**Remote-controlled mantis stunt car: product brief**

**Who and why**
- A consumer toy brand, for children of six and up who drive indoors and like to pose their toys.
- An eight-wheel stunt car shaped like a praying mantis. It drives, spins, crouches and rears up.

**What it must do**
- Reach 3.5 km/h on a hard floor and turn on the spot in every stance.
- Raise and lower its body by at least 45 mm under power, front and rear separately, in 3 s or less.
- Clear the floor by 3 mm in its lowest stance.
- Have head, forelegs and wings that a child can pose and that stay put.
- Have lit eyes and play sounds.
- Run 20 minutes on a charge. Charging is from a USB lead.

**Limits**
- At most 300 mm long, 200 mm wide and 240 mm high in any stance or pose.
- At most 700 g with its battery.

**Abuse**
- Landing off a step: five times the car's weight on one wheel.
- Children will force the legs by hand. Nothing may break, and the car must recover by itself.
- Green, pale grey and black areas must not wear off.

**Fits with**
- The brand's 2.4 GHz handset, a separate project. The motors must stop when the signal is lost.

**Standards**
- EN 71, ASTM F963 and IEC 62115. The battery may be reached only with a tool, and the fastener must stay with the car.

**Volume and maker**
- 100,000 a year.
- The maker is a contract toy factory with die casting, blow moulding, injection and two-material moulding, pad printing, spraying, stamping, ultrasonic welding and hand assembly lines. Its suppliers cover motors, electronics, springs, turned and headed metal, textiles and packaging.

**Design reasoning**

**Turning eight wheels on the spot**

I start with steering, because it decides the wheels. Steered wheels on legs that also swing would need linkages through the leg joints, so I drive the left and right sides separately. Plain tyres then have to scrub sideways. At the 700 g limit the car weighs 6.9 N. With a friction of 0.8 and the wheels at their closest, 53 mm ahead of and behind the middle, the scrub resists with 6.9 × 0.8 × 0.053 = 0.29 N m. Two small 130 motors, stalled, give 0.036 N m a side at wheels of 25 mm radius, which is 1.44 N a side on a 144.5 mm track, or 0.21 N m. Plain tyres would stall the car.

So each wheel carries free rollers whose axes lie along the rim. Sideways, only the rollers' own bearings resist: about 0.25 × 1.2/6.8, or 4% of the load. Even with the legs stretched out that is 0.03 N m, against 0.058 N m at the motors' running torque.

One row of four 17 mm rollers leaves 50° gaps, in which a 50 mm wheel would sink 2.4 mm and drag its rim, which lies 1 mm inside the tread. Two rows, 45° apart, cut the gaps to 5° and the drop to under 0.1 mm. The rows stand 14.5 mm apart, so 13.6 mm rollers clear each other by at least 0.9 mm. Over the rollers the car is 173 mm wide.

**Rising on swinging legs**

Vertical slides with a 45 mm stroke don't fit a waist 38 mm deep. Swinging arms do. An arm of 52.8 mm, turned from level to straight down, lifts the body 52.8 mm. I put one wheel on each pivot and one on each tip, so all eight touch when the arms lie level. The length over the wheels is then 2 × (52.8 + 52.8 + 25) = 261 mm.

One lift motor for all four arms couldn't bow or rear. Four motors would have to be kept in step. I use two geared N20 motors, one for each pair of arms. Each drives a cross shaft at 12:18 and, at both ends, a pinion and toothed sleeve at 12:44. That is 5.5:1, so 50 rpm becomes 9 rpm and 90° takes 1.7 s.

With level arms a pair carries half the car: 3.4 N × 0.0528 = 0.18 N m. The motor gives 0.054 × 5.5 × 0.94² = 0.26 N m.

The arms will be forced by hand. A single clutch at the motor would still leave left and right locked to each other, so each pinion has its own: four face teeth with 35° ramps, pressed by a spring that both clutches share. The spring gives about 21 N. At a 3.2 mm radius and 8° of friction, 21 × 0.0032 × tan 43° makes it slip at about 0.062 N m. Lugs on the sleeves meet stops in the gear covers just past both ends of travel, and a slipped pair comes back into step there.

**Driving the tips without wires**

Eight motors would weigh 8 × 16.9 = 135 g and need wires through moving joints. I keep two and take the drive out by gears. On each side, two stages of 9:41 give 20.75:1. Then seven equal gears of module 0.8 and 22 teeth span the pivots, 6 × 17.6 = 105.6 mm, and the end gears turn the same way. Five gears of module 0.6 do the same down each arm.

The wheels turn at 13,000/20.75 = 626 rpm, or 5.9 km/h unloaded. At running torque, 0.0007 of 0.0025 N m, the motor loses 28% of its speed, which leaves 4.2 km/h. Nine meshes at 96% pass 69% of the torque to a tip wheel.

If one wheel takes a side's whole stall torque, the first arm mesh carries 0.042/0.0066 = 6.4 N. On a 4 mm face that is about 8 MPa at the tooth root. Moulded acetal and nylon, good for some 20 MPa in long use, are enough here, in grease, on 2 mm steel pins. The lift's first gears carry 2 × 0.062/0.0054 = 23 N when both clutches slip, or about 27 MPa; their fatigue life must be worked out.

**Landing on one wheel**

Five times 700 g is 34 N. On the outer row it acts 16 mm beyond the shoulder that the wheel stands on, so the bending is 0.55 N m. In a plain acetal hexagon that is 18 MPa at a sharp step. A 3 mm steel core takes about three quarters of it. At the pivots this core is the drive shaft itself; at the tips it is a dowel, whose inner end runs in the arm's lid. Where the core ends, the plastic sees about 11 MPa.

The arm's 14 mm journal is hollowed for the sleeve's dogs, which leaves about 1,200 mm⁴. It sees 34 N × 34 mm × 7/1,200 = 7 MPa. It turns in a bearing 12.3 mm long in the gear cover.

**Shells, colours and poses**

With level arms the pivots stand 25 mm up. Round underneath, the 43 mm pivot housings would reach 21.5 mm below them, and play in the bearings could then take the clearance under 3 mm. So the housings are cut flat there, 20.9 mm below the pivots, with the chest and the shell round them at the same height. The belly is lowest, at 21 mm, which leaves 4 mm. The body splits at pivot height into two ABS shells that close round the housings.

At 100,000 a year, injection moulding suits every plastic piece. I divide the outside by colour, so that each colour goes right through its piece. Most walls are 1.3 to 1.7 mm. Most pieces draw straight; slides are kept for the upper shell's flanks and a few cross holes.

Rollers number 64 a car. Each is a polypropylene core with a soft tyre moulded over it, shut between two plates. The inner row's plates are screwed. The outer row's back is located by four pegs and welded by ultrasound, which saves 32 screws a car but can't be opened again. Pivot and cross shafts are made from steel wire.

Wings, forelegs and neck turn against squeezed O-rings. A wing's plate weighs about 105 × 25 × 1.6 mm³ × 1.05 = 4.4 g and pulls with 0.0024 N m. I expect its ring to hold 0.04 N m or more. The head is heavier; what its trunnion rings hold is still to be worked out.

**Power and leads**

Driving takes 2 × 0.5 A, the speaker 0.29 A, and lamps and radio 0.06 A: 1.35 A in all. A 0.6 Ah lithium cell gives 26 minutes. All four motors starting with the speaker draw up to 4.7 A, and the cell's plug is rated at 5 A. A 3 A resettable fuse guards the supply, and the controller cuts a stalled drive motor after a second.

No lead enters an arm or a wheel. The eyes' leads run down the hollow neck, and their slack lies in the abdomen. Motors, switch, lamps and speaker have different plugs, but the four motor plugs are alike, so a swap shows only at the final test.

**Putting it together**

Wheel rows and arms are built on the bench. The arms go through the gear covers and are held from inside by their sleeves. The two gear frames close back to back round the motors, and the covers go on with the arms against their stops, which sets left and right in step. The gearbox drops into the lower shell and the board lies on top. The upper shell arrives with head and abdomen fitted. The wheels go on from outside, one screw each, so they come off for cleaning; the cell and its door come last. The cemented eyes hide the head's screws, so the head isn't meant to be opened.

**Check against the brief**

- Size: met. 261 mm over the wheels, about 265 with the head nodded right down; 173 wide; 212 high with arms down and wings upright.
- Mass: met by estimate, to be weighed. I budgeted 550 g; the pieces add up to about 628 g, without the charging parts and the board's electronics.
- Speed: 4.2 km/h on paper, to be tested. Turning on the spot: to be tested on carpet.
- Lift: 52.8 mm by geometry, front and rear separate; lifting under load, and the 1.7 s at the motor's rated speed, to be tested. Front and rear wheels are geared together, so rising skids the tyres. I estimate 0.038 N m at each pinion on a grippy floor, which uses all of the motor's rated torque. It needs a stronger motor or lower gearing, for which 3 s leaves room.
- Floor clearance: 4 mm without play, to be tested. A 12.3 mm arm bearing with 0.15 mm of play inside and 0.2 mm at its mouth lets a wheel 34 mm further out give by 0.6 mm. The axle's own play, 0.15 and 0.1 mm in bearings 14.6 mm apart, adds 0.2 mm, and the rollers, whose stubs have 0.3 mm of play, add 0.15 mm. 25 − 21 − 0.6 − 0.2 − 0.15 leaves about 3.05 mm; housings left round would leave about 2.55 mm. Tyre squash and moulding tolerances can take the 3.05 mm under 3 mm, so the bearings must be tighter or the wheels larger. Deep carpet will touch.
- Poses: to be tested for hold and for wear of the rings. Lit eyes and sound: met.
- Run time: 26 minutes of steady driving on paper; to be tested, also with the lift in constant use. Both lifts slipping at 0.4 A would cut it to 17 minutes, so the controller must stop a lift at its end.
- Charging: missed. The cell charges outside the car, so each charge means one screw; the USB lead is still to be chosen. It also brings a soft lithium pouch within a child's reach, and a bent or pierced one can catch fire. Before release the cell must charge behind its screwed door, through a USB socket and a charging circuit in the car. Still to be worked out are an opening in the shell for the socket, room for the circuit, its leads to the cell, and how the motors are kept off during a charge.
- Landing: not shown. Axle and journal have margin, as acetal yields at about 60 MPa and ABS at 40. But near a roller's end one polypropylene stub takes about 26 N, 1.75 mm from its ribs: 26 × 1.75/1.36 = 33 MPa, about its yield. The stubs must be thicker or of steel, then tested.
- Forced arms: the clutches slip, to be tested for wear. The wheel drive has no clutch and relies on turning its motor backwards. Its teeth, and the lugs of an arm forced against its stops, must be worked out for a child's strength.
- Colours: met.
- Lost signal: the controller stops the motors; to be tested with the handset.
- Standards: to be tested. The battery door's screw is captive.

Nothing is sealed against grit, and only friction in the lift's gears holds a stance; it must be shown to bear 0.18 N m a pair. The model lacks the USB socket, the charging circuit and the board's electronics.

design.py (build123d, millimetres) builds the pieces and their assembly, and ends with product, the parts list, where each made piece names the folder of its shop programs. Its other words: bodies: what moves as one, the first standing still; joins: how the copies of a body hold; joints: a tree, each at 0 in the pose drawn; couples: gears, screws, belts and cables; followers: pushed along until they touch; rolls: how it runs on the floor; cables: drawn only; order: each copy with the way it comes from, and how far; show: about six seconds of the product at work; along: threaded on before the wire is fixed; yearly: how many are made in a year; spec: the ratings, loads, sizes and flows of such a product; drives: what moves each axis. Part 1 of 4:

FILE: design.py
"""Mantis-shaped eight-wheel stunt RC car. The head points to -x, and the car's left side is -y."""

import math
from bisect import bisect
from functools import cache
from itertools import accumulate

from build123d import *


# Pieces on the car's flanks are drawn with x along the car, y up and z outward from its middle plane.
# A pair of numbers is a span along z, or a place (x, y); a third number on a corner is its radius.
DRAFT, LEAST_DRAFT = 1, 0.6
WALL = 1.6  # body shells
THIN = 1.5  # arms and trim
CASE = 1.3  # gearbox
PLAY = 0.2  # running fits; all bearings are plain, and greased in the gearbox and arms
BEARING_PLAY = 0.15  # axles and arm journals
PRESS = 0.05  # interference of shafts
GLUE = 0.14  # room round a cemented peg
GATE_ROOM = 0.5  # room for the scar of a gate
SHUT_OFF = 5  # degrees on faces where a mould's steel meets steel
SHELL_ROOT, CASE_ROOT = WALL / 2, CASE / 2 + 0.1  # radii of inside corners in the lower shell and the gearbox
SMALL_PILOT, SMALL_CLEAR = 1.6, 2.3  # 2 mm tapping screws
PILOT, CLEAR, HEAD_ROOM = 1.85, 2.6, 5  # 2.3 mm tapping screws
LARGE_PILOT = 2.1  # 2.6 mm tapping screws

# Stance
FRONT_DROP, REAR_DROP, FULL_DROP = 50, 61, 90  # arms below level
WHEEL_ANGLES = [(-26, -46), (70, 16), (-16, -16), (0, 0)]  # pivot and tip wheel: front left, front right, rear left, rear right
HEAD_TURN, WING_RISE = -13, 29

# Gears: module, teeth, profile shift
BACKLASH = 0.19
MOTOR_PINION, FIRST_WHEEL = (0.5, 9, 0.4), (0.5, 41, -0.4)
SECOND_PINION, SECOND_WHEEL = (0.6, 9, 0.4), (0.6, 41, -0.4)
SIDE_GEAR, ARM_GEAR = (0.8, 22, 0), (0.6, 22, 0)
LIFT_MOTOR_GEAR, CLUTCH_GEAR = (0.6, 12, 0.2), (0.6, 18, -0.2)
LIFT_PINION, LIFT_WHEEL = (0.5, 12, 0.3), (0.5, 44, -0.3)


def apart(a, b):
    return a[0] * (a[1] + b[1]) / 2


def polar(radius, angle, start=(0, 0)):
    return start[0] + radius * math.cos(math.radians(angle)), start[1] + radius * math.sin(math.radians(angle))


SIDE_STEP, ARM_STEP = apart(SIDE_GEAR, SIDE_GEAR), apart(ARM_GEAR, ARM_GEAR)
PIVOT_X, ARM_LENGTH = 3 * SIDE_STEP, 4 * ARM_STEP
CROSS_X = PIVOT_X + apart(LIFT_PINION, LIFT_WHEEL)
REDUCTION_ANGLE, MOTOR_ANGLE, LIFT_MOTOR_ANGLE = 50, -20, 55
REDUCTION_AT = polar(apart(SECOND_PINION, SECOND_WHEEL), REDUCTION_ANGLE)
MOTOR_AT = polar(apart(MOTOR_PINION, FIRST_WHEEL), MOTOR_ANGLE, REDUCTION_AT)
LIFT_MOTOR_AT = polar(apart(LIFT_MOTOR_GEAR, CLUTCH_GEAR), LIFT_MOTOR_ANGLE, (-CROSS_X, 0))
IDLER_X = [k * SIDE_STEP for k in (-2, -1, 1, 2)]

# Gearbox: its round pivot housings stand out of the body
FRAME_IN, FRAME_FLOOR, FRAME_OUT, BLISTER_OUT, HOUSING_OUT = 15, 16.5, 24.5, 31, 45.5
HOUSING_D, HOUSING_END, GEAR_POCKET = 43, 2.2, SIDE_GEAR[0] * (SIDE_GEAR[1] + 2) + 1.2
FRAME_HALF = [(40, -14.7), (38.5, 5), (30, 21.5, 3), (20, 24.5, 4)]
BLISTER_NOTCH, BLISTER_ROOT, HOUSING_ROOT = 1.5, 0.8, 0.65  # radii between the gear pockets, and at the roots of their hump and of the housings
FIRST_STAGE, SECOND_STAGE, SIDE_ROW, LIFT_STAGE = (17, 20), (20.5, 24), (24.8, 28.8), (29.6, 36.6)
PIN_D, SHAFT_D = 2, 3
SIDE_PIN, REDUCTION_PIN, SIDE_PIN_ROOM = (17, 31), (14, 28), 0.6  # ISO 2338 allows these pins 0.5 more
PIVOT_SHAFT, END_HUB_D = (19, 70.4), 6.4
COVER_SCREWS = [(x * 1.5 * SIDE_STEP, y * 11.4) for x in (-1, 1) for y in (-1, 1)]
COVER_PEGS = [(-14, -12), (14, -12)]
FRAME_TIES = [(45, -7), (45, 12)]
MOTOR_D, MOTOR_FLATS, MOTOR_LENGTH, MOTOR_BOSS, MOTOR_TABS, MOTOR_CORNER = 20.1, 15.1, 25, 6.1, 6.6, 1  # 130 motor
LIFT_W, LIFT_H, LIFT_GEARS, LIFT_LENGTH, LIFT_FLAT, LIFT_TABS = 12, 10, 9, 24, 2.5, 4.2  # N20 gear motor
BOARD_L, BOARD_W, BOARD_T, BOARD_Z = 64, 29.6, 1.6, 18
BOARD_SCREW_X, BOARD_SCREW_Y = 29.2, 12
BOARD_SCREWS = [(way * BOARD_SCREW_X, way * BOARD_SCREW_Y) for way in (-1, 1)]

# Arm lift: each arm has a clutch of its own, and one spring between the frames loads both
CLUTCH_RING, CLUTCH_WHEEL, PINION_FLANGE, CLUTCH_HUB_D = (21.2, 22.6), (17.8, 22.6), (23.6, 24.5), 6.5
PINION_WAIST = 32  # its bore is closest under its teeth
CLUTCH_TEETH, CLUTCH_TOOTH, CLUTCH_RADII, CLUTCH_RAMP = 4, 0.9, (2.2, 4.2), 35
CLUTCH_SLIP = 0.062  # N m at a pinion, greased, with 21 N from the spring; rising on a grippy floor asks 0.038
SPRING_SEAT, SPRING_D, SPRING_WIRE, SPRING_COILS, SPRING_FREE = 12, 6, 0.8, 14, 34
CROSS_D, CROSS_END, SQUARE_END = 2.5, 42.5, 23.2
CLIP_AT, CLIP_BORE, CLIP_D, CLIP_T, CLIP_GROOVE = 36.9, 2, 5, 0.4, 0.5  # E-ring 2, JIS B 2804
JOURNAL_D, JOURNAL_END, SLEEVE_WEB, SLEEVE_DOG, LUG_ANGLE, LUG_H = 14, 33, 1.6, 6, 43, 3
SLEEVE_SCREWS = [(way * 4.6, 0) for way in (-1, 1)]

# Arms
ARM_IN, ARM_SPLIT, ARM_OUT, ARM_WIDTH = 46.6, 49.9, 57, 27.5
ARM_ROW, ARM_PIN, ARM_PIN_ROOM = (50, 54), (48, 56), 0.4  # ISO 2338 allows these pins 0.25 more
ARM_SCREWS, ARM_SCREW_SEAT = [(26.4, -10.2), (45, 10)], 48.4
ROOT_SCREWS, ROOT_SCREW_SEAT = [(ARM_STEP / 2, side * 9.4) for side in (-1, 1)], 55.3  # from outboard, behind the pivot wheel
AXLE_D, AXLE_HEX, AXLE_SEAT, AXLE_SHOULDER, AXLE_END = 8.2, 6.5, 61.5, 63.5, 75.8
NOSE_D, NOSE_END, LID_BOSS_D, LID_BOSS, TIP_PIN = 10.8, 63, 7.4, 51.4, 22  # an axle's two bearings, and the steel core of a tip axle

# Wheels
WHEEL_D, ROLLER_D, ROLLER_LENGTH, ROLLERS = 50, 13.6, 17, 4
ROLLER_R = (WHEEL_D - ROLLER_D) / 2
INNER_ROW, OUTER_ROW = 65, 79.5
CORE_D, CORE_WALL, CORE_END, STUB_D, STUB_L = 9.6, 0.7, 1, 2.4, 2.3
RIM_R, LOBE_T, HUB_T, HUB_D, WHEEL_SCREW_R, WHEEL_SCREW_SEAT = 24, 3.9, 2.7, 9.8, 20, 2
HUB_BOSS, HUB_FLOOR, LOBE_BOSS = 4.2, -1.8, 5.3
BACK_GATE_R, GATE_POCKET_D = 16.8, 2.4  # a wheel's back is gated on its seam, over a pocket of the middle plate
DIRECTOR_R, DIRECTOR_H, FLASH_TRAP = 1.8, 0.35, 0.25  # round each peg of the outer back, an energy director of 90 degrees between two grooves for its melt
STAGGER, DOG, DOG_R = 180 / ROLLERS, 1.4, 4.15  # the rows stand half a roller apart, keyed by dogs whose tips take the gates

# Body, in the car's frame with z = 0 through the pivots. A facet is its outward direction and a point on it.
EDGE_R, LEAN = 5, 0.03
CHEST = [((-1, 0, LEAN), (-85, 0, 0)), ((-1, 1.2, LEAN), (-85, 29, 0)), ((0, 1, LEAN), (0, 38, 0)), ((1, 1.2, LEAN), (-36, 38, 0)), ((1, 0, LEAN), (-26, 0, 0))]
CHEST_TOP = [((0, 1, 0.45), (0, 37.5, 14)), ((-1, 0, 0.7), (-84, 0, 26)), ((0, 0, 1), (0, 0, 37.5)), ((0.5, 0, 1), (-50, 0, 37.5))]
CHEST_FLOOR, BELLY, DECK = -20.9, -21, 17  # with level arms and no play, nothing comes within 4 of the floor
CHEST_BOTTOM = [((-1, 0, -1.45), (-84.5, 0, -10.5)), ((0, 1, -1), (0, 38, -12)), ((0, 0, -1), (0, 0, CHEST_FLOOR)), ((0.6, 0, -1), (-40, 0, CHEST_FLOOR))]
WAIST = [((0, 1, LEAN), (0, 34.5, 0)), ((1, 0, LEAN), (48, 0, 0)), ((-1, 0, LEAN), (-48, 0, 0))]
WAIST_TOP, WAIST_BOTTOM = [((0, 0, 1), (0, 0, DECK))], [((0, 0, -1), (0, 0, BELLY)), ((0, 0.62, -1), (0, 34.5, -12.8))]
HAUNCH = [((0, 1, LEAN), (0, 37, 0)), ((-1, 1.6, LEAN), (31, 37, 0)), ((-1, 0, LEAN), (12, 0, 0)), ((1, 0, LEAN), (54, 0, 0))]
RAMP = [(24, DECK), (42, 22.5)]
HAUNCH_TOP = [((RAMP[0][1] - RAMP[1][1], 0, RAMP[1][0] - RAMP[0][0]), (RAMP[0][0], 0, DECK)), ((0, 0, 1), (0, 0, RAMP[1][1]))]
HAUNCH_BOTTOM = [((0, 0, -1), (0, 0, -19.5)), ((-0.45, 0, -1), (38, 0, -19.5))]
THORAX = [(x, -w, w, -17, top, 3, 0) for x, w, top in [(-64, 31, 33), (-55, 34, 38.5), (-44, 35.5, 41), (-30, 35.8, 41.5), (-18, 35.6, 43), (-10, 35.3, 45), (-2, 35, 45)]]
THORAX_END, THORAX_LEAN = -4, 3
THORAX_RIBS, RIB_H = [[(-43, 20), (-33, 21.6), (-26, 24), (-33, 23), (-43, 21.4)], [(-45, 23), (-34, 24.4), (-28, 26.6), (-34, 25.8), (-45, 24.4)]], 0.5
CHIN, CHIN_X, CHIN_H = (14, 36), -77.6, 0.8
BULGE_R, BULGE_OUT, HOUSING_WINDOW = 23.5, 39.5, 19.6
FLANK_PANEL = [(1, -7), (25, -7), (27, -4), (27, 11), (24, 11), (19, 4.5), (1, 4.5)]
NECK_RECESS, NECK_SLOT = (-77, 16.5, 17), (-54.5, 12, 20)  # back, half width, floor
PACK_SEAT, PACK_BACK, PACK_SCREWS = 39.5, -13, [(-32, 0), (-20, 0)]
DECK_WINDOW = (-8, 33, 26.6)  # front, back, half width
BODY_SCREWS, BODY_SCREW_Z, TOWER_D = [(x, side * y) for x, y in ((-77.5, 8.5), (36.5, 5.5)) for side in (-1, 1)], 7, 9.2
ABDOMEN_SCREWS, ABDOMEN_SCREW_Z = [(PIVOT_X, -8), (PIVOT_X, 8)], 41
BAY_L, BAY_W, BAY_TOP, BAY_WALL, DOOR_SCREW_X, TONGUE = 44, 26.6, -4.6, 1.4, 26, 2
BAY_ROOT = 2.5  # this radius at the bay's foot also covers the door's recess
DOOR_FRONT, DOOR_BACK, DOOR_W, DOOR_CUP_D = -21.8, 29.8, 27.8, 7
DOOR_SEAT = BELLY + WALL  # the screw's head lies flush in a cup of the door
CELL, CELL_X, LEDGE_X, LEDGE_Y = (37, 25, 7.5), 3.1, (-9, 3, 15), 9.6
CELL_TOP = BELLY + WALL + CELL[2]
CELL_GUARD = (32, 18, 0.2)  # insulating paper between the pouch and its plug
CELL_PLUG, CELL_PLUG_AT, CELL_PITCH = (24.8, 6.85, 6.8), (1.6, 5.5), 3  # a Micro-Fit 3.0 pair on flying leads, which lies on the cell
LEAD_WINDOW, LEAD_WINDOW_AT = 8, (-8.5, -5.5)
SWITCH_X, SWITCH_SEAT, SWITCH_HOLES, SWITCH_TRAVEL, SWITCH_LEVER = -32.2, -11, 15, 3, 10
DISH, DISH_FLOOR = (10, 20), -18.4  # the switch's lever lies flush in a finger dish
SPEAKER_X, SPEAKER_SEAT = -53.5, CHEST_FLOOR + 2.5
SPEAKER_D = 28  # outside diameter
SPEAKER_H = 5  # depth over all
SPEAKER_RIM = 2  # width of the gasket on the rim
SPEAKER_RIM_H = 0.6  # gasket thickness
SPEAKER_TRAY = 2.6  # basket depth, rim to floor
SPEAKER_FLOOR = 22  # diameter of the basket's floor
SPEAKER_CUP = 13.5  # magnet cup diameter
SPEAKER_VENT = 2.2  # vents in the floor
# Two-pin plugs, a series for each kind of lead, so that none fits a socket where it does harm: thickness, width and height of the socket, top of the plug, pitch
MOTOR_PLUG, SWITCH_PLUG = (3.8, 7.5, 6, 8, 2.5), (4.5, 5.9, 6, 8, 2)  # JST EH, JST PH
LAMP_PLUG, SPEAKER_PLUG = (3.5, 4.5, 4.5, 5.8, 1.5), (3.2, 4.25, 4.2, 5.7, 1.25)  # JST ZH, which passes through the neck; Molex PicoBlade
SOCKETS = {"left drive": (MOTOR_PLUG, 24.8, 8.6, 0), "right drive": (MOTOR_PLUG, -24.8, -8.6, 0), "front lift": (MOTOR_PLUG, -24.8, 8.6, 0), "rear lift": (MOTOR_PLUG, 24.8, -8.6, 0),
           "switch": (SWITCH_PLUG, -15.8, 9.6, 0), "speaker": (SPEAKER_PLUG, -15.8, -10, 0),
           "left eye": (LAMP_PLUG, 16.4, -10, 0), "right eye": (LAMP_PLUG, 16.4, 10.2, 180)}  # series, place and turn on the board
SUPPLY_X, SUPPLY_Y, LACING_X, LACING_D = -2, (-7.4, -12), 6, 1.6  # the supply's leads come up through two holes and are soldered into their pads

# Joints set by hand: a post of the upper shell, a friction ring round its base, and a flange screw
POST_BASE_D, RING_BORE, RING_CORD, RING_GAP, END_PLAY = 6.8, 7, 1.5, 1.1, 0.1  # with the play taken up, the ring is squeezed by a fifth: 17 N, 0.04 to 0.07 N m
SHOULDER_AT, FORELEG_Y, FORELEG_T = (-53.3, 30.7), 38.5, 7
SHOULDER_D, SHOULDER_LIP, SHOULDER_POST_D, FORELEG_WEB = 13, 0.9, 4.8, 2.6  # under a side load the foreleg's hub bears on the lip
SHOULDER_SEAT, SHOULDER_END = FORELEG_Y - FORELEG_T / 2 - RING_GAP, FORELEG_Y + FORELEG_WEB / 2 + END_PLAY
WING_AT, WING_HUB, WING_HUB_D, WING_HUB_WAIST, WING_POST_END = (-12.8, 28.3), (29.5, 43), 19, 34, 38.3
WING_TUBE, WING_TUBE_D, WING_SEAT, WING_POST_D, WING_WEB = (26.5, 38), 15.9, 29.8, 4.2, 3  # the wing's hub runs on a tube of the shell, which takes the blows
KNOB_AT, KNOB, KNOB_D, KNOB_POST_D, KNOB_RIBS = (8, 13.5), (35, 42.5), 15, 4.2, 4
FORELEG_REST = [(-72.5, 29.8), (-65, 29.8), (-65, 32.2), (-71, 32.2), (-71, 34.5), (-72.5, 34.5)]
REST_GUSSET = [(-67.3, 31), (-65.2, 31), (-65.2, 35.6), (-67.3, 35.6)]  # behind the foreleg

# Foreleg, about its shoulder
FORELEG_HUB_D = 13.4
UPPER_LINK = [(0, 5.5), (-6.8, 9), (-7, 12.7, 1), (-22.6, 24.7), (-27, 32, 2), (-35, 32, 4), (-42.5, 25, 1), (-39, 21), (-29.5, 13.5), (-24.3, 7.2), (-21, 5), (-19.2, 6.4), (-6.6, -1.5), (0, -4)]
CLAW_BACK = [(-46.5, 23), (-56.3, 0.5), (-54.5, -21.5)]
CLAW_TEETH = [(-50.5, -22), (-46.6, -12), (-43.5, -8.8), (-42.5, -4.6), (-38.8, -1.5), (-38, 2.3), (-33, 6), (-31, 14), (-38, 22)]
CLAW_CELLS = [[(-43.3, 20.3), (-38.6, 19.8), (-33.8, 14.5), (-35.6, 9), (-46, 14.7)], [(-46.8, 13.5), (-36.4, 7.8), (-42.6, 0.8), (-50.6, 3.3)],
              [(-51, 2), (-43.6, -0.3), (-46.6, -8), (-52.8, -6.3)], [(-52.8, -7.6), (-47.2, -9.2), (-51.6, -19), (-53, -18)]]
LINK_CELLS = [[(-25, 23.3), (-31, 16.8), (-26.4, 13), (-20.6, 20.3)], [(-19.5, 19.5), (-25.4, 12.2), (-21, 9), (-15.4, 16.4)],
              [(-14.3, 15.6), (-19.8, 8.4), (-14.6, 5.4), (-9.8, 12.2)], [(-9.2, 7.6), (-12.8, 4.2), (-7.6, 1), (-5.4, 5.2)],
              [(-28, 29.8), (-34, 29.8), (-39.6, 24.6), (-34, 19.4), (-25.6, 25.6)]]

# Wing, about its hub: a patch of a spindle
WING_AXIS, WING_RADII, WING_TOP_EDGE, WING_T = (-2, 20), [(-6, 12.5), (22, 20.7), (60, 25), (92, 20.4), (110, 11.5)], 24, 1.6
WING_LOWER = [(4, -7), (22, -7.2), (45, -6.8), (68, -6), (88, -4.6), (105.5, -2)]
WING_UPPER = [(105.5, -2), (105, 3.5), (100.5, 11), (86, 21), (60, 25.5), (32, 22), (12, 14.8), (4, 7)]

# Head, about the middle of its skull: x backward, y up
NECK_AT, NECK_LEAN, HEAD_AT, HEAD_DIP = (-62, 28), 22, (-74, 68.5), 14
SKULL_R, SNOUT, FACE_X, HEAD_WALL = 23, 31, -21.5, 1.7
EYE_AT, EYE_TILT, EYE_SIZE, EYE_FLOOR, EYE_RISE, EYE_RIM, EYE_RIM_OUT = (1, -0.5), 8, (17.5, 14), 20.2, 6.8, 3.4, 22
EYE_CELL, EYE_ROWS = 4, (4, 5, 6, 5, 4)
EYE_PEGS, EYE_PEG_D, EYE_PEG_L, LENS_GATE = [(0, -11.4), (0, 11.4)], 3, 3, 14.8
HEAD_SCREWS = [(-11.5, -2.5), (6.5, 8), (10, -5)]  # through the face's fin, through the crown's fin, and by the neck
FIN_T, HEAD_WELLS = 2, (9, 2.4)  # the floors of the wells, left and right
FACE_PROFILE = [(16.6, 0), (15, 4), (11.6, 8.5), (6.5, 12.6), (0, 14.6)]
FACE_TABS, FACE_TAB, FACE_TAB_R, FACE_TAB_IN = (-15, 0, 15), (3, 1.2), 14.5, 2  # on each side, ribs that stand in the skull's mouth: angles, section, reach and depth
CROWN_ANGLE, CROWN_T, CROWN_PLAN = 55, 1.5, [(-19.5, -10.2, 7), (-19.5, 10.2, 7), (-4, 10), (5, 10.8, 6), (17, 4.2, 3), (17, -4.2, 3), (5, -10.8, 6), (-4, -10)]
ANTENNA_AT, ANTENNA_SEAT, ANTENNA_TOE = (1.5, 14.3), 19.8, 10
ANTENNA_ROOT_D, ANTENNA_GRIP, ANTENNA_SLOT, ANTENNA_WAY = 4.4, 4.4, 3.8, 7.6  # it snaps in from the seam, and the crown shuts the way behind it
ANTENNA_FLANGE_D, ANTENNA_FLANGE_T = 8, 1.8  # trapped inside the head
NECK_D, COLLAR = 10, (7.2, 19.5)
TRUNNION_D, TRUNNION_OUT, SADDLE_Y, SADDLE_W, SADDLE_SCREW, CLAMP_EAR = 6.2, 21, 18, 3.2, 7.2, 2
HEAD_SWING, HEAD_LUG, NECK_RING_AT, NECK_RING_GAP = 30, 30, 12, 0.75  # the neck's three rings are squeezed by a quarter

# Abdomen and back pack, in the car's frame
ABDOMEN_RIM, ABDOMEN_WALL = DECK + 0.3, 1.4
ABDOMEN = [(x, -w, w, 0, top, 2.1, ABDOMEN_RIM) for x, w, top in [(-4.3, 30.5, 41.5), (10, 31.2, 42.5), (30, 31.3, 48), (50, 30.3, 53.5), (69, 28, 55)]]
TAIL_X, TAIL_SCREWS, TAIL_RIB_X, TAIL_RIB_T = 69.3, [(-8, 35), (8, 35)], 66, 1.4
TAIL_WEB_T, TAIL_WEB_EDGE = 1.5, [(45, ABDOMEN_SCREW_Z), (57.5, ABDOMEN_SCREW_Z), (63, 37.5)]  # webs that brace the tail's rib; their lower edge rests on the towers and clears the screws' heads
TAIL_WEB_BLEND, ABDOMEN_ROOT = 1.2, ABDOMEN_WALL / 2  # radii at the webs' ends and under the roof
TAIL, TAIL_END = [(TAIL_X, -29, 29, 17.3, 56.3, (2.1, 3), 24), (76, -27.8, 27.8, 18.4, 55.2, (2.2, 2.8), 26.5), (95, -25, 25, 20.5, 53, (2.2, 2.4), 29)], (12, "dome")
CREST_PLAN, CREST_PEGS, CREST_T = [(0, -4, 2), (24, -6), (40, -11), (66, -11, 2), (66, 11, 2), (40, 11), (24, 6), (0, 4, 2)], [(14, 0), (36, 0), (60, 0)], 1.3
PACK = [((-1, 0, 0.25), (-44, 0, 0)), ((1, 0, 0.1), (-13.5, 0, 0)), ((0, 1, 0.45), (0, 13, 0)), ((-1, 1.2, 0.4), (-44, 8.5, 0)),
        ((-0.5, 0, 1), (-43, 0, 4)), ((-0.14, 0, 1), (-32, 0, 8.6)), ((0, 0, -1), (0, 0, -5))]
PACK_BAND = [(-31, -7.5), (-16, -7.5), (-16, 7.5), (-31, 7.5), (-31, 6.2), (-19.5, 6.2), (-19.5, -6.2), (-31, -6.2)]
PIPE_X, PIPE_Z, PIPE_D, PIPE_WEB, PIPE_OUT = (-25, -18.5), 2.5, 4.4, 13.5, 21


# Building blocks

def outline(corners):
    """A flat face through corners; one with a third number is rounded to that radius."""
    face = Face(Wire.make_polygon([(x, y) for x, y, *_ in corners]))
    for x, y, *radius in corners:
        if radius:
            face = face.fillet_2d(radius[0], [face.vertices().sort_by_distance((x, y, 0))[0]])
    return face if face.normal_at().Z > 0 else -face


def oblong(length, width, radius=0, at=(0, 0)):
    return outline([(at[0] + x * length / 2, at[1] + y * width / 2, *[radius] * bool(radius)) for x, y in ((-1, -1), (1, -1), (1, 1), (-1, 1))])


def hexagon(flats, turn=0, at=(0, 0)):
    return outline([polar(flats / math.sqrt(3), turn + 60 * k, at) for k in range(6)])


def sector(inner, outer, start, end):
    arcs = [Edge.make_three_point_arc(*(polar(r, a) for a in (start, (start + end) / 2, end))) for r in (inner, outer)]
    face = Face(Wire([*arcs, *(Edge.make_line(polar(inner, a), polar(outer, a)) for a in (start, end))]))
    return face if face.normal_at().Z > 0 else -face


def grown(face, by):
    face = Face(face.outer_wire().offset_2d(by, kind=Kind.INTERSECTION))
    return face if face.normal_at().Z > 0 else -face


def pad(face, z0, z1, draft=DRAFT):
    """The face extruded from z0 to z1, narrowing by the draft on its way."""
    face, way = face if face.normal_at().Z > 0 else -face, (0, 0, abs(z1 - z0))
    solid = Solid.extrude_taper(face, way, draft) if draft else Solid.extrude(face, way)
    return Pos(0, 0, z0) * (solid if (solid.center().Z > 0) == (z1 > z0) else solid.mirror(Plane.XY))


def post(d, z0, z1, at=(0, 0), draft=DRAFT):
    """A round boss or core pin, d across at z0, narrowing by the draft toward z1."""
    plane, high = Plane((*at, z0), x_dir=(1, 0, 0), z_dir=(0, 0, z1 - z0)), abs(z1 - z0)
    return Solid.make_cone(d / 2, d / 2 - high * math.tan(math.radians(draft)), high, plane) if draft else Solid.make_cylinder(d / 2, high, plane)


def hole(d, z0, z1, at=(0, 0)):
    return post(d, z0, z1, at, 0)


def cored(d, z0, z1, at=(0, 0)):
    """A deep hole, d across at its mouth z0, with the least draft."""
    return post(d, z0, z1, at, LEAST_DRAFT)


def eased(solid, z, radius):
    """The solid with its edges at the level z rounded."""
    return solid.fillet(radius, solid.edges().filter_by(Plane.XY).filter_by_position(Axis.Z, z - 0.01, z + 0.01))


def footed(face, z0, z1, radius, draft=DRAFT, sunk=0.2):
    """A pad with a radius round its root, on a foot that is sunk into the floor at z0."""
    whole = pad(grown(face, radius + 0.05), z0, z0 - math.copysign(sunk, z1 - z0), 0) + pad(face, z0, z1, draft)
    ledge = whole.faces().filter_by(Plane.XY).filter_by_position(Axis.Z, z0 - 0.01, z0 + 0.01)[0]
    return whole.fillet(radius, ledge.inner_wires()[0].edges())


def footed_post(d, z0, z1, at=(0, 0), radius=CASE_ROOT, draft=DRAFT):
    """A round boss with a radius round its root, on a foot that is sunk into the floor at z0."""
    r, sunk, toe = d / 2, z0 - math.copysign(0.2, z1 - z0), d / 2 + radius + 0.05
    return turned([(0, sunk), (toe, sunk), (toe, z0), (r, z0, radius), (r - abs(z1 - z0) * math.tan(math.radians(draft)), z1), (0, z1)], at)


def led_hole(d, z0, z1, at=(0, 0), lead=0.3, draft=0):
    """A hole from its mouth at z0, with a lead-in chamfer; it is d across at z1, and widens by the draft toward the mouth."""
    way, r = math.copysign(lead, z1 - z0), d / 2 + abs(z1 - z0) * math.tan(math.radians(draft))
    return turned([(0, z0), (r + lead, z0), (r, z0 + way), (d / 2, z1), (0, z1)], at)


def turned(profile, at=(0, 0)):
    """A profile of (radius, z) corners revolved about z."""
    return Pos(*at) * Solid.revolve(Plane.XZ * outline(profile), 360, Axis.Z)


def teeth(module, count, shift):
    """An involute spur gear of 20 degrees, with a tooth on +x."""
    pitch, pressure = module * count / 2, math.radians(20)
    base, tip, root = pitch * math.cos(pressure), pitch + module * (1 + shift - 0.1 * (shift > 0)), pitch - module * (1.25 - shift)
    involute = lambda r: math.tan(a := math.acos(min(base / r, 1))) - a
    thick = module * (math.pi / 2 + 2 * shift * math.tan(pressure)) - BACKLASH / 2
    half = lambda r: math.degrees(thick / (2 * pitch) + involute(pitch) - involute(r))
    flank, edges = (root, max(pitch + module * (shift - 0.2), base), tip), []
    for k in range(count):
        a = 360 * k / count
        rise, fall = ([polar(r, a + way * half(r)) for r in flank] for way in (-1, 1))
        edges += [Edge.make_three_point_arc(*rise), Edge.make_line(rise[2], fall[2]), Edge.make_three_point_arc(*fall[::-1]),
                  Edge.make_line(fall[0], polar(root, a + 360 / count - half(root)))]
    return Face(Wire(edges))


def faceted(facets, wall=0, radius=EDGE_R):
    """A block bounded by facets on both sides of y = 0, with rounded edges; with wall, the room inside it."""
    core = Solid.make_box(400, 400, 400, Plane((-200, -200, -200)))
    for (a, b, c), (x, y, z) in facets:
        for side in {1, -1 if b else 1}:
            way = Vector(a, side * b, c).normalized()
            core = core.split(Plane(Vector(x, side * y, z) - way * radius, z_dir=way), Keep.BOTTOM)
    return core.offset_3d([], radius - wall, kind=Kind.ARC)


def half_space(plane, reach=300):
    """All that lies on the side of the plane that its normal points to."""
    return plane * Solid.make_box(2 * reach, 2 * reach, reach, Plane((-reach, -reach, 0)))


def both_flanks(*solids):
    """Features drawn for the left flank, set on the body there and mirrored to the right."""
    left = [Plane.XZ * solid for solid in solids]
    return left + [solid.mirror(Plane.XZ) for solid in left]


def section(x, y0, y1, z0, z1, n, mid, slope, side):
    """The outline across X at x: y0 to y1 wide at height mid, z0 to z1 high. n: 2 an ellipse, 3 full, 6 nearly square; (above, below) if they differ. Both halves lean in from mid by slope, the draft."""
    y, half, edges = (y0 + y1) / 2, (y1 - y0) / 2, []
    for high, power in zip((z1 - mid, z0 - mid), n if isinstance(n, tuple) else (n, n)):
        if abs(high) < 1e-6:
            edges.append(Edge.make_line((x, y1, mid), (x, y0, mid)))
            continue
        lean = min(slope * abs(high), 0.6 * half)
        turns = [k * math.pi / 400 for k in range(401)]
        rise = [abs(math.sin(t)) ** (2 / power) if 0 < k < 400 else 0 for k, t in enumerate(turns)]
        fine = [Vector(x, y + (half - lean * r) * math.copysign(abs(math.cos(t)) ** (2 / power), math.cos(t)), mid + high * r) for t, r in zip(turns, rise)]
        run = [0, *accumulate((b - a).length for a, b in zip(fine, fine[1:]))]
        spots = [(bisect(run, s := run[-1] * k / 12) - 1, s) for k in range(1, 12)]
        points = [fine[0], *(fine[i] + (fine[i + 1] - fine[i]) * ((s - run[i]) / (run[i + 1] - run[i])) for i, s in spots), fine[-1]]
        ways = [Vector(0, -lean, way * high).normalized() * (run[-1] / 12) for way in (1, -1)]
        edges.append(Edge.make_spline(points, ways, parameters=list(range(13)), scale=False))
    return Wire([edges[side < 0], Edge.make_line((x, y0, mid), (x, y1, mid))] if side else edges)


def rounded(s, depth, how):
    """Rows that close the end s over depth: a "dome", a barrel about "y" or "z" (which narrows at its tip, for draft), or "flat" with an edge of that radius."""
    x, y0, y1, z0, z1, n, mid = s
    y, out = (y0 + y1) / 2, []
    for f in (0.12, 0.2, 0.3, 0.4, 0.5, 0.6, 0.7, 0.8, 0.87, 0.93, 0.97, 0.99, 1):
        fy, fz = {"dome": (f, f), "y": (1, f), "z": (f, 1 - (1 - f) ** 4 * 1.3), "flat": (1, 1)}[how]
        edge = abs(depth) * (1 - f) * (how == "flat")
        out.append((x + depth * (1 - math.sqrt(1 - f * f)), y + (y0 - y) * fy + edge, y + (y1 - y) * fy - edge, mid + (z0 - mid) * fz + edge, mid + (z1 - mid) * fz - edge, n, mid))
    return out


def even(rows):
    """Rows at even steps, on curves that pass through the given ones and never overshoot them: a loft through uneven sections bulges."""
    flat = [(*r[:5], *(r[5] if isinstance(r[5], tuple) else (r[5], r[5])), r[6]) for r in rows]
    steps = [math.hypot(b[0] - a[0], max(abs(v - u) for u, v in zip(a[1:5], b[1:5]))) for a, b in zip(flat, flat[1:])]
    rates = [[(v - u) / h for u, v in zip(a, b)] for a, b, h in zip(flat, flat[1:], steps)]
    slopes = [rates[0], *([2 * p * q / (p + q) if p * q > 0 else 0 for p, q in zip(a, b)] for a, b in zip(rates, rates[1:])), rates[-1]]
    out, count = [], min(max(round(sum(steps) / 15), 20), 40)
    for i in range(count):
        s, k = i * sum(steps) / (count - 1), 0
        while k < len(steps) - 1 and s > steps[k]:
            s, k = s - steps[k], k + 1
        t, h = s / steps[k], steps[k]
        r = [(1 + 2 * t) * (1 - t) ** 2 * a + t * (1 - t) ** 2 * h * p + t * t * (3 - 2 * t) * b + t * t * (t - 1) * h * q for a, b, p, q in zip(flat[k], flat[k + 1], slopes[k], slopes[k + 1])]
        out.append((*r[:5], (r[5], r[6]), r[7]))
    return out


def laid(rows, wall, start, end, past):
    rows = [(*r[:5], r[5] if len(r) > 5 else 2.5, r[6] if len(r) > 6 else (r[3] + r[4]) / 2) for r in rows]
    if wall:
        slope = lambda k, i: (rows[min(k + 1, len(rows) - 1)][i] - rows[max(k - 1, 0)][i]) / (rows[min(k + 1, len(rows) - 1)][0] - rows[max(k - 1, 0)][0])
        rows = [(r[0], *(r[i] + wall * math.hypot(1, slope(k, i)) * (1 if i % 2 else -1) for i in range(1, 5)), *r[5:]) for k, r in enumerate(rows)]
    for way, how in ((1, start), (-1, end)):
        first, rest = (rows[0], rows[1:]) if way > 0 else (rows[-1], rows[-2::-1])
        first = (first[0] + way * (wall if how else -past * bool(wall)), *first[1:])
        rows = ((rounded(first, way * max(how[0] - wall, 1), how[1]) if how else [first]) + rest)[::way]
    return even(rows)


def body(rows, wall=0.0, start=None, end=None, side=0, past=1.0, draft=1.5, at=Plane.XY):
    """A smooth solid along X through rows (x, y0, y1, z0, z1, n, mid); n and mid may be left off; mid = z0 (a flat bottom) is for solid bodies with square or dome ends only.
    start, end: (depth, "dome", "y", "z" or "flat") closes that end inside the first or last x, round or with an edge radius, and the next row lies further in than depth; None cuts it square and leaves it open.
    With wall: the room inside, which runs past an open end. side: 1 or -1 gives only what lies above or below mid; a room then reaches 1 past it, so that a half shell is the one less the other. at: where X, Y and Z lie."""
    rows = [(*r[:6], r[6] - side * bool(wall)) for r in laid(rows, wall, start, end, past)]
    near = [(rows[max(k - 1, 0)], rows[min(k + 1, len(rows) - 1)]) for k in range(len(rows))]
    steep = [min(math.hypot(1, max(abs(b[1] - a[1]), abs(b[2] - a[2])) / (b[0] - a[0])), 4) for a, b in near]
    return Solid.make_loft([at * section(*r, math.tan(math.radians(draft)) * s, side) for r, s in zip(rows, steep)])


# Body shells

def scoop(back, half_width, floor, wall=0):
    """The U-shaped hollow in the chest, open forward and upward."""
    return faceted([((1, 0, -0.15), (back, 0, floor + 6)), ((0, 1, -0.04), (0, half_width, floor + 10)), ((0, 0, -1), (0, 0, floor)),
                    ((-1, 0, 0), (-115, 0, 0)), ((0, 0, 1), (0, 0, 75))], -wall, 10)


def wing_notch(wall=0):
    x, y = WING_AT
    r = WING_HUB_D / 2 + 0.6 + wall
    shape = outline([(x - r - 2, y + 30), (x - r, y - r, r - 0.5), (x + r, y - r, r - 0.5), (x + r + 2, y + 30)])
    return pad(shape, WING_HUB[0] - 10, 45, 0) & half_space(Plane((0, y - 9, WING_HUB[0] - 0.3 - wall), z_dir=(0, LEAN, 1)))


@cache
def torso(side, wall=0):
    """The body above (side 1) or below (-1) the pivots; with wall, the room inside it."""
    beyond = [((0, 0, -side), (0, 0, -side * 12))]
    blocks = [(CHEST, CHEST_TOP, CHEST_BOTTOM), (WAIST, WAIST_TOP, WAIST_BOTTOM), (HAUNCH, HAUNCH_TOP, HAUNCH_BOTTOM)]
    seat = HOUSING_D / 2 - 0.1
    bulge = [(0, 0), (BULGE_R, 0), (BULGE_R - 0.35, BULGE_OUT - 1), (seat + 0.7, BULGE_OUT), (0, BULGE_OUT)] if not wall else \
        [(0, 0), (BULGE_R - wall, 0), (BULGE_R - wall - 0.05, BULGE_OUT - 3), (seat + (WALL - wall) / 2, BULGE_OUT - 1.5), (seat + (WALL - wall) / 2, BULGE_OUT + 1), (0, BULGE_OUT + 1)]
    bulge = bulge[1:] + [(r, -z) for r, z in bulge[:1:-1]]
    end = Plane((THORAX_END, 0, 0), z_dir=(1, 0, side * math.tan(math.radians(THORAX_LEAN))))
    with BuildPart() as torso:
        add(body(THORAX, wall, side=side, past=-wall) - half_space(end))
        add([faceted([((a, b, c * side), at) for (a, b, c), at in sides] + (top if side > 0 else bottom) + beyond, wall) for sides, top, bottom in blocks])
        add([Plane.XZ * Pos(x, 0) * Rot(0, 0, -90 * side) * turned(bulge) & half_space(Plane.XY.offset(CHEST_FLOOR + wall)) for x in (-PIVOT_X, PIVOT_X)])
        add(half_space(Plane((0, 0, -side * 0.5 * bool(wall)), z_dir=(0, 0, -side))), mode=Mode.SUBTRACT)
        if side > 0:
            seat = outline([(-60, PACK_SEAT - wall), (PACK_BACK + wall, PACK_SEAT - wall, 0.5 + wall), (PACK_BACK + wall + 3, 60), (-60, 60)])
            add([scoop(*NECK_RECESS, wall), Plane.XZ * pad(seat, -40, 40, 0), *both_flanks(wing_notch(wall))], mode=Mode.SUBTRACT)
    return torso.part


def flank_panels(side):
    lean = Pos(0, 0, 34.5) * Rot(-side * math.degrees(LEAN), 0, 0) * Pos(0, 0, -34.5)
    return [panel & half_space(Plane(z_dir=(0, 0, side), origin=(0, 0, 0))) for panel in both_flanks(lean * pad(outline(FLANK_PANEL), 33.5, 35.3, 30))]


def pivot_post(at, d, web, seat, end):
    """A base that centres the friction ring, and a post for a hub's web."""
    base, step, r = POST_BASE_D / 2, end - END_PLAY - web - PLAY, d / 2
    return turned([(0, seat), (base, seat), (base - 0.06, step), (r, step), (r, end - 0.3), (r - 0.3, end), (0, end)], at)


def shoulder(wall=0):
    """The buttress that carries a foreleg; with wall, the room inside it, which is open downward."""
    r, foot, flare = SHOULDER_D / 2 + 0.2 - wall, -18, 0.25 * bool(wall)
    corners = [(-r, 0), (-r - flare, foot), (r + flare, foot), (r, 0)]
    arch = Pos(*SHOULDER_AT) * Face(Wire([Edge.make_three_point_arc((r, 0), (0, r), (-r, 0)), *Wire.make_polygon(corners, close=False).edges()]))
    if not wall:
        return pad(arch, 24, SHOULDER_SEAT, LEAST_DRAFT)
    return pad(arch, 22, SHOULDER_SEAT, 0) - half_space(Plane((*SHOULDER_AT, SHOULDER_SEAT - wall), z_dir=(0, LEAN / 2, 1)))


def hand_joints():
    """On the left flank: the lip and post for the foreleg, and the tube and post for the wing."""
    lip = post(SHOULDER_D, SHOULDER_SEAT, SHOULDER_SEAT + SHOULDER_LIP, SHOULDER_AT) - hole(RING_BORE + 2 * RING_CORD + 0.7, SHOULDER_SEAT, FORELEG_Y, SHOULDER_AT)
    tube = post(WING_TUBE_D, *WING_TUBE, WING_AT) - post(WING_TUBE_D - 2.8, WING_TUBE[1], WING_SEAT, WING_AT)
    return lip, tube, pivot_post(SHOULDER_AT, SHOULDER_POST_D, FORELEG_WEB, SHOULDER_SEAT, SHOULDER_END), pivot_post(WING_AT, WING_POST_D, WING_WEB, WING_SEAT, WING_POST_END)


def thorax_ribs():
    skin = body(THORAX, -RIB_H, side=1)
    left = [pad(outline([(x, -y) for x, y in rib]), 31, PACK_SEAT, 0) & skin for rib in THORAX_RIBS]
    return left + [rib.mirror(Plane.XZ) for rib in left]


def saddle_screws():
    return [(NECK_AT[0] + way * SADDLE_SCREW, side * SADDLE_Y) for side in (-1, 1) for way in (-1, 1)]


def trunnion_seat():
    """The bore for a trunnion of the neck, along y, with the groove for its friction ring."""
    reach = TRUNNION_OUT - SADDLE_Y + PLAY
    return Plane.XZ * (hole(TRUNNION_D + PLAY, -reach, reach) + hole(TRUNNION_D + 2 * NECK_RING_GAP, -0.7, 0.7))


def abdomen_towers(wall=0):
    return [post(8.6 - 2 * wall, BULGE_R - 3 - 2 * wall, ABDOMEN_SCREW_Z - wall, at, 0.7) for at in ABDOMEN_SCREWS]


def upper_windows():
    """The slot for the neck, and the deck's window with two notches for the leads."""
    front, back, half = DECK_WINDOW
    shapes = [oblong(back - front, 2 * half, 2, ((front + back) / 2, 0)), *(oblong(8, 5, 1, (back, side * 11.7)) for side in (-1, 1))]
    return [scoop(*NECK_SLOT), *(pad(shape, 10, 24, 0) for shape in shapes)]


def make_upper_shell():
    x, z = NECK_AT
    with BuildPart() as inside:
        add([post(5.4, 24, BODY_SCREW_Z, at, 0.5) for at in BODY_SCREWS])
        add([post(4.8, 38, z, at, 0.5) for at in saddle_screws()])
        add([pad(oblong(2 * SADDLE_SCREW, SADDLE_W, at=(x, side * SADDLE_Y)), 38, z, 0.5) for side in (-1, 1)])
        add(torso(1, WALL / 2), mode=Mode.INTERSECT)
    with BuildPart() as shell:
        add(torso(1))
        add(abdomen_towers() + flank_panels(1) + thorax_ribs())
        add(both_flanks(shoulder(), post(KNOB_POST_D + 0.1, 32, KNOB[1] - 2, KNOB_AT, 0.5), pad(outline(FORELEG_REST), 27, FORELEG_Y - 0.5, 0.5)))
        add(both_flanks(*hand_joints(), pad(outline(REST_GUSSET), 24, FORELEG_Y - FORELEG_T / 2 - 0.3, LEAST_DRAFT)))
        add([torso(1, WALL), *abdomen_towers(WALL), *both_flanks(shoulder(WALL))], mode=Mode.SUBTRACT)
        add(inside.part)
        add(upper_windows(), mode=Mode.SUBTRACT)
        add([Pos(x, side * SADDLE_Y, z) * trunnion_seat() for side in (-1, 1)], mode=Mode.SUBTRACT)
        add([cored(PILOT, BODY_SCREW_Z, BODY_SCREW_Z + 7.5, at) for at in BODY_SCREWS] + [cored(SMALL_PILOT, z, z + 5.2, at) for at in saddle_screws()], mode=Mode.SUBTRACT)
        add([hole(CLEAR, 30, 45, at) for at in ABDOMEN_SCREWS + PACK_SCREWS], mode=Mode.SUBTRACT)
        add(both_flanks(cored(LARGE_PILOT + 0.05, SHOULDER_END, SHOULDER_SEAT - WALL - 1, SHOULDER_AT), cored(SMALL_PILOT, WING_POST_END, WING_POST_END - 7, WING_AT)), mode=Mode.SUBTRACT)
    return shell.part


def screw_wells(wall=0):
    """The towers of the lower shell; with wall, the wells in them that take the screws' heads."""
    return [post(TOWER_D - 2 * wall, -26, BODY_SCREW_Z - wall, at, 0.7) for at in BODY_SCREWS]


def bay_plans(wall=0):
    """The outlines of the cell's room, the door's recess, its cup's recess and the switch's dish, grown by wall."""
    front, back = DOOR_FRONT - 2 * PLAY, DOOR_BACK + TONGUE + 0.4
    return (oblong(BAY_L + 2 * wall, BAY_W + 2 * wall, 1.2 + wall), oblong(back - front + 2 * wall, DOOR_W + 2 * (PLAY + wall), 1 + wall, ((front + back) / 2, 0)),
            oblong(DOOR_CUP_D + 2 * (TONGUE + PLAY + wall), DOOR_CUP_D + 2 * (PLAY + wall), 2 + wall, (DOOR_SCREW_X + PLAY, 0)),
            oblong(DISH[0] + 2 * wall, DISH[1] + 2 * wall, 3 + wall, (SWITCH_X, 0)))


def battery_bay(wall=0):
    """The cell's room, with the recesses for the door and its cup; with wall, all that lies within so much of them."""
    bay, recess, cup, _ = bay_plans(wall)
    return [eased(pad(bay, BELLY - 1, BAY_TOP + wall, LEAST_DRAFT), BAY_TOP + wall, SHELL_ROOT + wall), pad(recess, BELLY - 1, BELLY + WALL + wall, 0), pad(cup, BELLY - 1, DOOR_SEAT + WALL + wall, 0)]


def finger_dish(wall=0):
    return eased(pad(bay_plans(wall)[-1], CHEST_FLOOR - 1, DISH_FLOOR + wall), DISH_FLOOR + wall, SHELL_ROOT + wall)


def belly_boxes():
    """What stands on the lower shell's floor, with a radius at its root: boxes over the bay, the rear of the door's recess, its cup and the dish, and the rear towers."""
    (bay, recess, cup, dish), floor = bay_plans(BAY_WALL), BELLY + WALL
    box = recess.bounding_box()
    front = BAY_L / 2 - EDGE_R
    rear = oblong(box.max.X - front, box.size.Y, 1 + BAY_WALL, ((front + box.max.X) / 2, 0))
    return [eased(footed(bay, floor, BAY_TOP + BAY_WALL, BAY_ROOT, LEAST_DRAFT, sunk=0.3), BAY_TOP + BAY_WALL, SHELL_ROOT + BAY_WALL),
            footed(rear, floor, floor + BAY_WALL, SHELL_ROOT, sunk=0.4), pad(cup, floor + 1, DOOR_SEAT + WALL + BAY_WALL, 0),
            eased(footed(dish, floor, DISH_FLOOR + BAY_WALL, SHELL_ROOT, sunk=0.7), DISH_FLOOR + BAY_WALL, BAY_WALL),
            *(footed_post(TOWER_D - PLAY, floor, BODY_SCREW_Z, at, SHELL_ROOT, 0.7) for at in BODY_SCREWS[2:])]


def chin():
    facets = [((a, b, -c), at) for (a, b, c), at in CHEST] + CHEST_BOTTOM + [((0, 0, 1), (0, 0, 12))]
    return pad(oblong(*CHIN, 2, (CHIN_X, 0)), -6, BELLY) & faceted(facets, -CHIN_H)


def tongue_gap():
    """The gap in the bay's front wall for the door's tongue; it widens upward, as the mould shuts in it."""
    return pad(oblong(2.6, 8.6, at=(-BAY_L / 2 - 1, 0)), BELLY + WALL, 0, -SHUT_OFF)


LIPS = [place * Pos(x, 0) for place in (Pos(SIDE_STEP / 2, -32.2) * Rot(0, 0, 180), Pos(SIDE_STEP / 2, 32.2), Pos(-82.7, 0) * Rot(0, 0, 90)) for x in (-4, 4)]  # they locate the upper shell


def make_lower_shell():
    ears, boss = [(SWITCH_X, way * SWITCH_HOLES / 2) for way in (-1, 1)], DOOR_SEAT + 7.7
    ribs = [(x, CELL_TOP + 0.3) for x in LEDGE_X] + [(CELL_X - CELL[0] / 2 - 1.2, CELL_TOP - 5)]  # ledges over the cell, and stops in front of it
    with BuildPart() as inside:
        for box in belly_boxes():
            add(box)
        add(screw_wells()[:2] + [lip * pad(oblong(1.7, 2.6, at=(0, 0.3)), -20, 0, LEAST_DRAFT) for lip in LIPS])
        add([post(4.6, -24, SWITCH_SEAT, at) for at in ears] + [post(4.8, -24, boss, (DOOR_SCREW_X, 0)), pad(oblong(2, 2.6, at=(DOOR_SCREW_X - 2.3, 0)), -24, boss)])
        add(post(SPEAKER_D + 1.6, -24, SPEAKER_SEAT, (SPEAKER_X, 0)) - post(SPEAKER_D - 2.4, -15, -25, (SPEAKER_X, 0)))
        add([Pos(SPEAKER_X, 0) * pad(sector(SPEAKER_D / 2 + 0.05, SPEAKER_D / 2 + 1.4, turn - 50, turn + 50), -24, SPEAKER_SEAT + 1.5, 0.6) for turn in (0, 180)])
        add(torso(-1, WALL / 2) + half_space(Plane.XY.offset(-1), 100), mode=Mode.INTERSECT)
    with BuildPart() as shell:
        add(torso(-1))
        add(flank_panels(-1) + [chin()])
        add(torso(-1, WALL), mode=Mode.SUBTRACT)
        add(inside.part)
        fillet([edge for edge in shell.edges(Select.NEW) if any(math.dist(tuple(edge @ 0.5)[:2], at) < TOWER_D / 2 for at in BODY_SCREWS[:2])], SHELL_ROOT / 2)  # the front towers' roots; small, so that the chest doesn't sink
        add([lip * pad(oblong(1.2, 1.2, at=(0, -0.1)), 0, 1.5, 2) for lip in LIPS])
        add(screw_wells(WALL) + battery_bay() + [tongue_gap(), finger_dish()], mode=Mode.SUBTRACT)
        add([pad(oblong(1.8, 4.4, at=(x, side * (LEDGE_Y + 2.2))), BAY_TOP + 0.2, end, LEAST_DRAFT) for x, end in ribs for side in (-1, 1)])
        add(pad(oblong(LEAD_WINDOW, LEAD_WINDOW, 1, LEAD_WINDOW_AT), BAY_TOP, BAY_TOP + BAY_WALL, 0), mode=Mode.SUBTRACT)
        add([pad(oblong(HOUSING_WINDOW, 30, 1, (x, side * (FRAME_IN - PLAY + 15))), -25, -18, 0) for x in (-PIVOT_X, PIVOT_X) for side in (-1, 1)], mode=Mode.SUBTRACT)  # under the pivot housings
        add([hole(CLEAR, 0, BODY_SCREW_Z, at) for at in BODY_SCREWS], mode=Mode.SUBTRACT)
        add([cored(SMALL_PILOT, SWITCH_SEAT, SWITCH_SEAT - 6, at) for at in ears] + [cored(SMALL_PILOT, DOOR_SEAT + WALL - 0.1, DOOR_SEAT + 6.6, (DOOR_SCREW_X, 0))], mode=Mode.SUBTRACT)
        add([pad(oblong(2, 21 - 1.5 * k * k, 0.9, (SPEAKER_X + 3.5 * k, 0)), -25, SPEAKER_SEAT, 0) for k in range(-2, 3)], mode=Mode.SUBTRACT)  # grille
        add(pad(oblong(3.8, 7.6, 0.5, (SWITCH_X, 0)), -25, -15, 0), mode=Mode.SUBTRACT)
    return shell.part

def make_battery_door():
    front, back = DOOR_FRONT, DOOR_BACK
    with BuildPart() as door:
        add(pad(oblong(back - front, DOOR_W, 1, ((front + back) / 2, 0)), BELLY, BELLY + WALL, 0))
        add([pad(oblong(THIN, 8, at=(front + THIN / 2, 0)), BELLY + WALL, BELLY + WALL + 0.1, 0),
             pad(oblong(TONGUE + THIN, 8, at=(front + (THIN - TONGUE) / 2, 0)), BELLY + WALL + 0.1, BELLY + WALL + 1.4, 0)])
        add(post(DOOR_CUP_D, BELLY + WALL, DOOR_SEAT + WALL, (DOOR_SCREW_X, 0)))
        add([post(4.4, BELLY, DOOR_SEAT, (DOOR_SCREW_X, 0)), hole(SMALL_PILOT + 0.1, DOOR_SEAT, DOOR_SEAT + WALL, (DOOR_SCREW_X, 0))], mode=Mode.SUBTRACT)  # it keeps the waisted screw
    return door.part


# Abdomen and trim

@cache
def abdomen_body(wall=0):
    return body(ABDOMEN, wall, side=1)


def deck_room(more=0):
    """What the abdomen keeps clear of: the deck, its ramp and the rear bulge."""
    (x0, z0), (x1, z1) = RAMP
    lift = ABDOMEN_RIM - DECK + more
    ramp = outline([(x0 - 10, 0), (x0 - 10, z0 + lift - 10 * (z1 - z0) / (x1 - x0)), (x1, z1 + lift), (PIVOT_X, z1 + lift), (PIVOT_X, 0)])
    return Plane.XZ * (pad(ramp, -60, 60, 0) + hole(2 * (BULGE_R + lift), -60, 60, (PIVOT_X, 0)))


def abdomen_ends():
    lean = math.tan(math.radians(DRAFT))
    return [half_space(Plane((ABDOMEN[0][0] + 0.1, 0, ABDOMEN_RIM), z_dir=(-1, 0, lean))), half_space(Plane((ABDOMEN[-1][0] - 0.1, 0, ABDOMEN_RIM), z_dir=(1, 0, lean)))]


def tail_frame():
    """The rib that carries the tail, the abdomen's two screw bosses, and the webs that tie them together."""
    rib, foot = oblong(TAIL_RIB_T + 0.4, 26, at=(TAIL_RIB_X, 0)), TAIL_WEB_EDGE[-1][1]
    webs = [oblong(TAIL_RIB_X - x, TAIL_WEB_T, at=((x + TAIL_RIB_X) / 2, y)) for x, y in ABDOMEN_SCREWS]
    plan = blended([rib, *webs, *(Pos(*at) * disc(5.2) for at in ABDOMEN_SCREWS)], TAIL_WEB_BLEND)
    under = Plane.XZ * pad(outline([(TAIL_WEB_EDGE[0][0], 0), *TAIL_WEB_EDGE, (TAIL_WEB_EDGE[-1][0], 0)]), -20, 20, 0)
    return [pad(plan, 56, foot, LEAST_DRAFT) - under, pad(rib, 56, TAIL_SCREWS[0][1] - 3.5, LEAST_DRAFT)]


def make_abdomen():
    with BuildPart() as inside:
        add(tail_frame())
        add(abdomen_body(ABDOMEN_WALL / 2), mode=Mode.INTERSECT)
        add([cored(PILOT, ABDOMEN_SCREW_Z, ABDOMEN_SCREW_Z + 9, at) for at in ABDOMEN_SCREWS], mode=Mode.SUBTRACT)
        add([Plane.YZ * pad(outline([(y - 1.35, z - 8), (y + 1.35, z - 8), (y + 1.2, z + 1.2, 1.1), (y - 1.2, z + 1.2, 1.1)]), 60, 70, 0) for y, z in TAIL_SCREWS], mode=Mode.SUBTRACT)
    with BuildPart() as abdomen:
        add(abdomen_body())
        add([abdomen_body(ABDOMEN_WALL), deck_room(), *abdomen_ends()], mode=Mode.SUBTRACT)
        add(inside.part)
        fillet(abdomen.edges(Select.NEW), ABDOMEN_ROOT)
        add([hole(3, 40, 60, at) for at in CREST_PEGS], mode=Mode.SUBTRACT)
    return abdomen.part


def make_crest():
    with BuildPart() as pegs:
        add([hole(3 - GLUE, 40, 60, at) for at in CREST_PEGS])
        add(abdomen_body(-CREST_T / 2), mode=Mode.INTERSECT)
        add(abdomen_body(ABDOMEN_WALL + 1), mode=Mode.SUBTRACT)
    with BuildPart() as crest:
        add(pad(outline(CREST_PLAN), 30, 60, 0))
        add(abdomen_body(-CREST_T), mode=Mode.INTERSECT)
        add(abdomen_body(-0.1), mode=Mode.SUBTRACT)
        add(pegs.part)
    return crest.part


@cache
def tail_body(wall=0):
    return body(TAIL, wall, end=TAIL_END, draft=0)


def make_tail_cap():
    seat = TAIL_RIB_X + TAIL_RIB_T / 2
    with BuildPart() as bosses:
        add([Plane.YZ * post(4.8, 99, seat, at, 0.5) for at in TAIL_SCREWS])
        add(body(TAIL, ABDOMEN_WALL / 2, end=TAIL_END, draft=0, past=5), mode=Mode.INTERSECT)
        add([Plane.YZ * cored(SMALL_PILOT, seat, seat + 9, at) for at in TAIL_SCREWS], mode=Mode.SUBTRACT)
    with BuildPart() as cap:
        add(tail_body())
        add(tail_body(ABDOMEN_WALL), mode=Mode.SUBTRACT)
        add(bosses.part)
    return cap.part


def make_back_pack():
    pipe = outline([(0, 8), (PIPE_D / 2, 8), (PIPE_D / 2, PIPE_OUT - 4), (PIPE_D / 2 - 0.3, PIPE_OUT, 1.7), (0, PIPE_OUT)])
    groove = Pos(-32, 0, 8.1) * Rot(0, -8, 0) * pad(oblong(14, 2.4, at=(5, 0)), 2, 0, 8)
    with BuildPart() as pack:
        add([faceted(PACK, 0, 1.6), pad(outline(PACK_BAND), 7, 13, 0) & faceted(PACK, -RIB_H, 1.6)])
        add([Pos(x, 0, PIPE_Z) * Rot(side * 90, 0, 0) * Solid.revolve(Plane.XZ * pipe, 360, Axis.Z) for x in PIPE_X for side in (-1, 1)])
        add([pad(oblong(PIPE_D + 0.1, 2 * PIPE_WEB, at=(x, 0)), 0, PIPE_Z, 2) for x in PIPE_X])  # webs under the pipes
        add([faceted(PACK, THIN, 1.6), half_space(Plane.XY.reverse()), groove], mode=Mode.SUBTRACT)
        add([post(4.6, 7.4 + 0.14 * (x + 32), 0, (x, y)) for x, y in PACK_SCREWS])
        add([cored(SMALL_PILOT, 0, 6.2, at) for at in PACK_SCREWS], mode=Mode.SUBTRACT)
    return pack.part


def make_flank_knob():
    low, top = KNOB
    with BuildPart() as knob:
        add(turned([(0, low), (KNOB_D / 2, low), (KNOB_D / 2 - 0.15, top, 1.5), (0, top)]))
        add(post(KNOB_D - 2 * THIN, low, top - THIN), mode=Mode.SUBTRACT)
        add(post(7, top - THIN, low + 1))
        add(led_hole(KNOB_POST_D + 0.1, low + 1, top - 2), mode=Mode.SUBTRACT)
        add([pad(oblong(8.5 - abs(y), 1.1, 0.5, (0, y)), top, top + RIB_H, 10) for y in (2.2 * (k - (KNOB_RIBS - 1) / 2) for k in range(KNOB_RIBS))])
    return knob.part


# Wings and forelegs

def spindle(wall=0):
    """The body of revolution that the wing is a patch of."""
    curve = Edge.make_spline([(x, r - wall) for x, r in WING_RADII])
    a, b = curve @ 0, curve @ 1
    face = Face(Wire([curve, *Wire.make_polygon([b, (b.X, 0), (a.X, 0), a], close=False).edges()]))
    return Pos(0, *WING_AXIS) * Solid.revolve(face, 180, Axis.X)


@cache
def make_left_wing():
    low, top = WING_HUB
    r, foot, seat = WING_HUB_D / 2, WING_SEAT + RING_GAP, WING_POST_END - END_PLAY
    plan = Face(Wire([Edge.make_spline(WING_LOWER), Edge.make_spline(WING_UPPER), Edge.make_line(WING_UPPER[-1], WING_LOWER[0])]))
    with BuildPart() as wing:
        add(pad(plan, WING_TOP_EDGE, top + 5, 0))
        add(spindle(), mode=Mode.INTERSECT)
        add(spindle(WING_T), mode=Mode.SUBTRACT)
        add(turned([(0, low), (r - 0.08, low), (r, WING_HUB_WAIST), (r - 0.15, top - 0.8, 1.4), (6.6, top - 0.8), (6, top), (0, top)]))
        add(turned([(0, low), (r - THIN, low), (r - THIN - 0.2, top - 2.4), (5.5, top - 2.4), (5.35, foot), (0, foot)]), mode=Mode.SUBTRACT)
        add([hole(WING_POST_D + PLAY, low, top), post(6.2, top, seat), cored(POST_BASE_D + PLAY, foot, seat - WING_WEB)], mode=Mode.SUBTRACT)
    return wing.part


def make_right_wing():
    with BuildPart() as wing:
        add(make_left_wing().mirror(Plane.XY))
    return wing.part
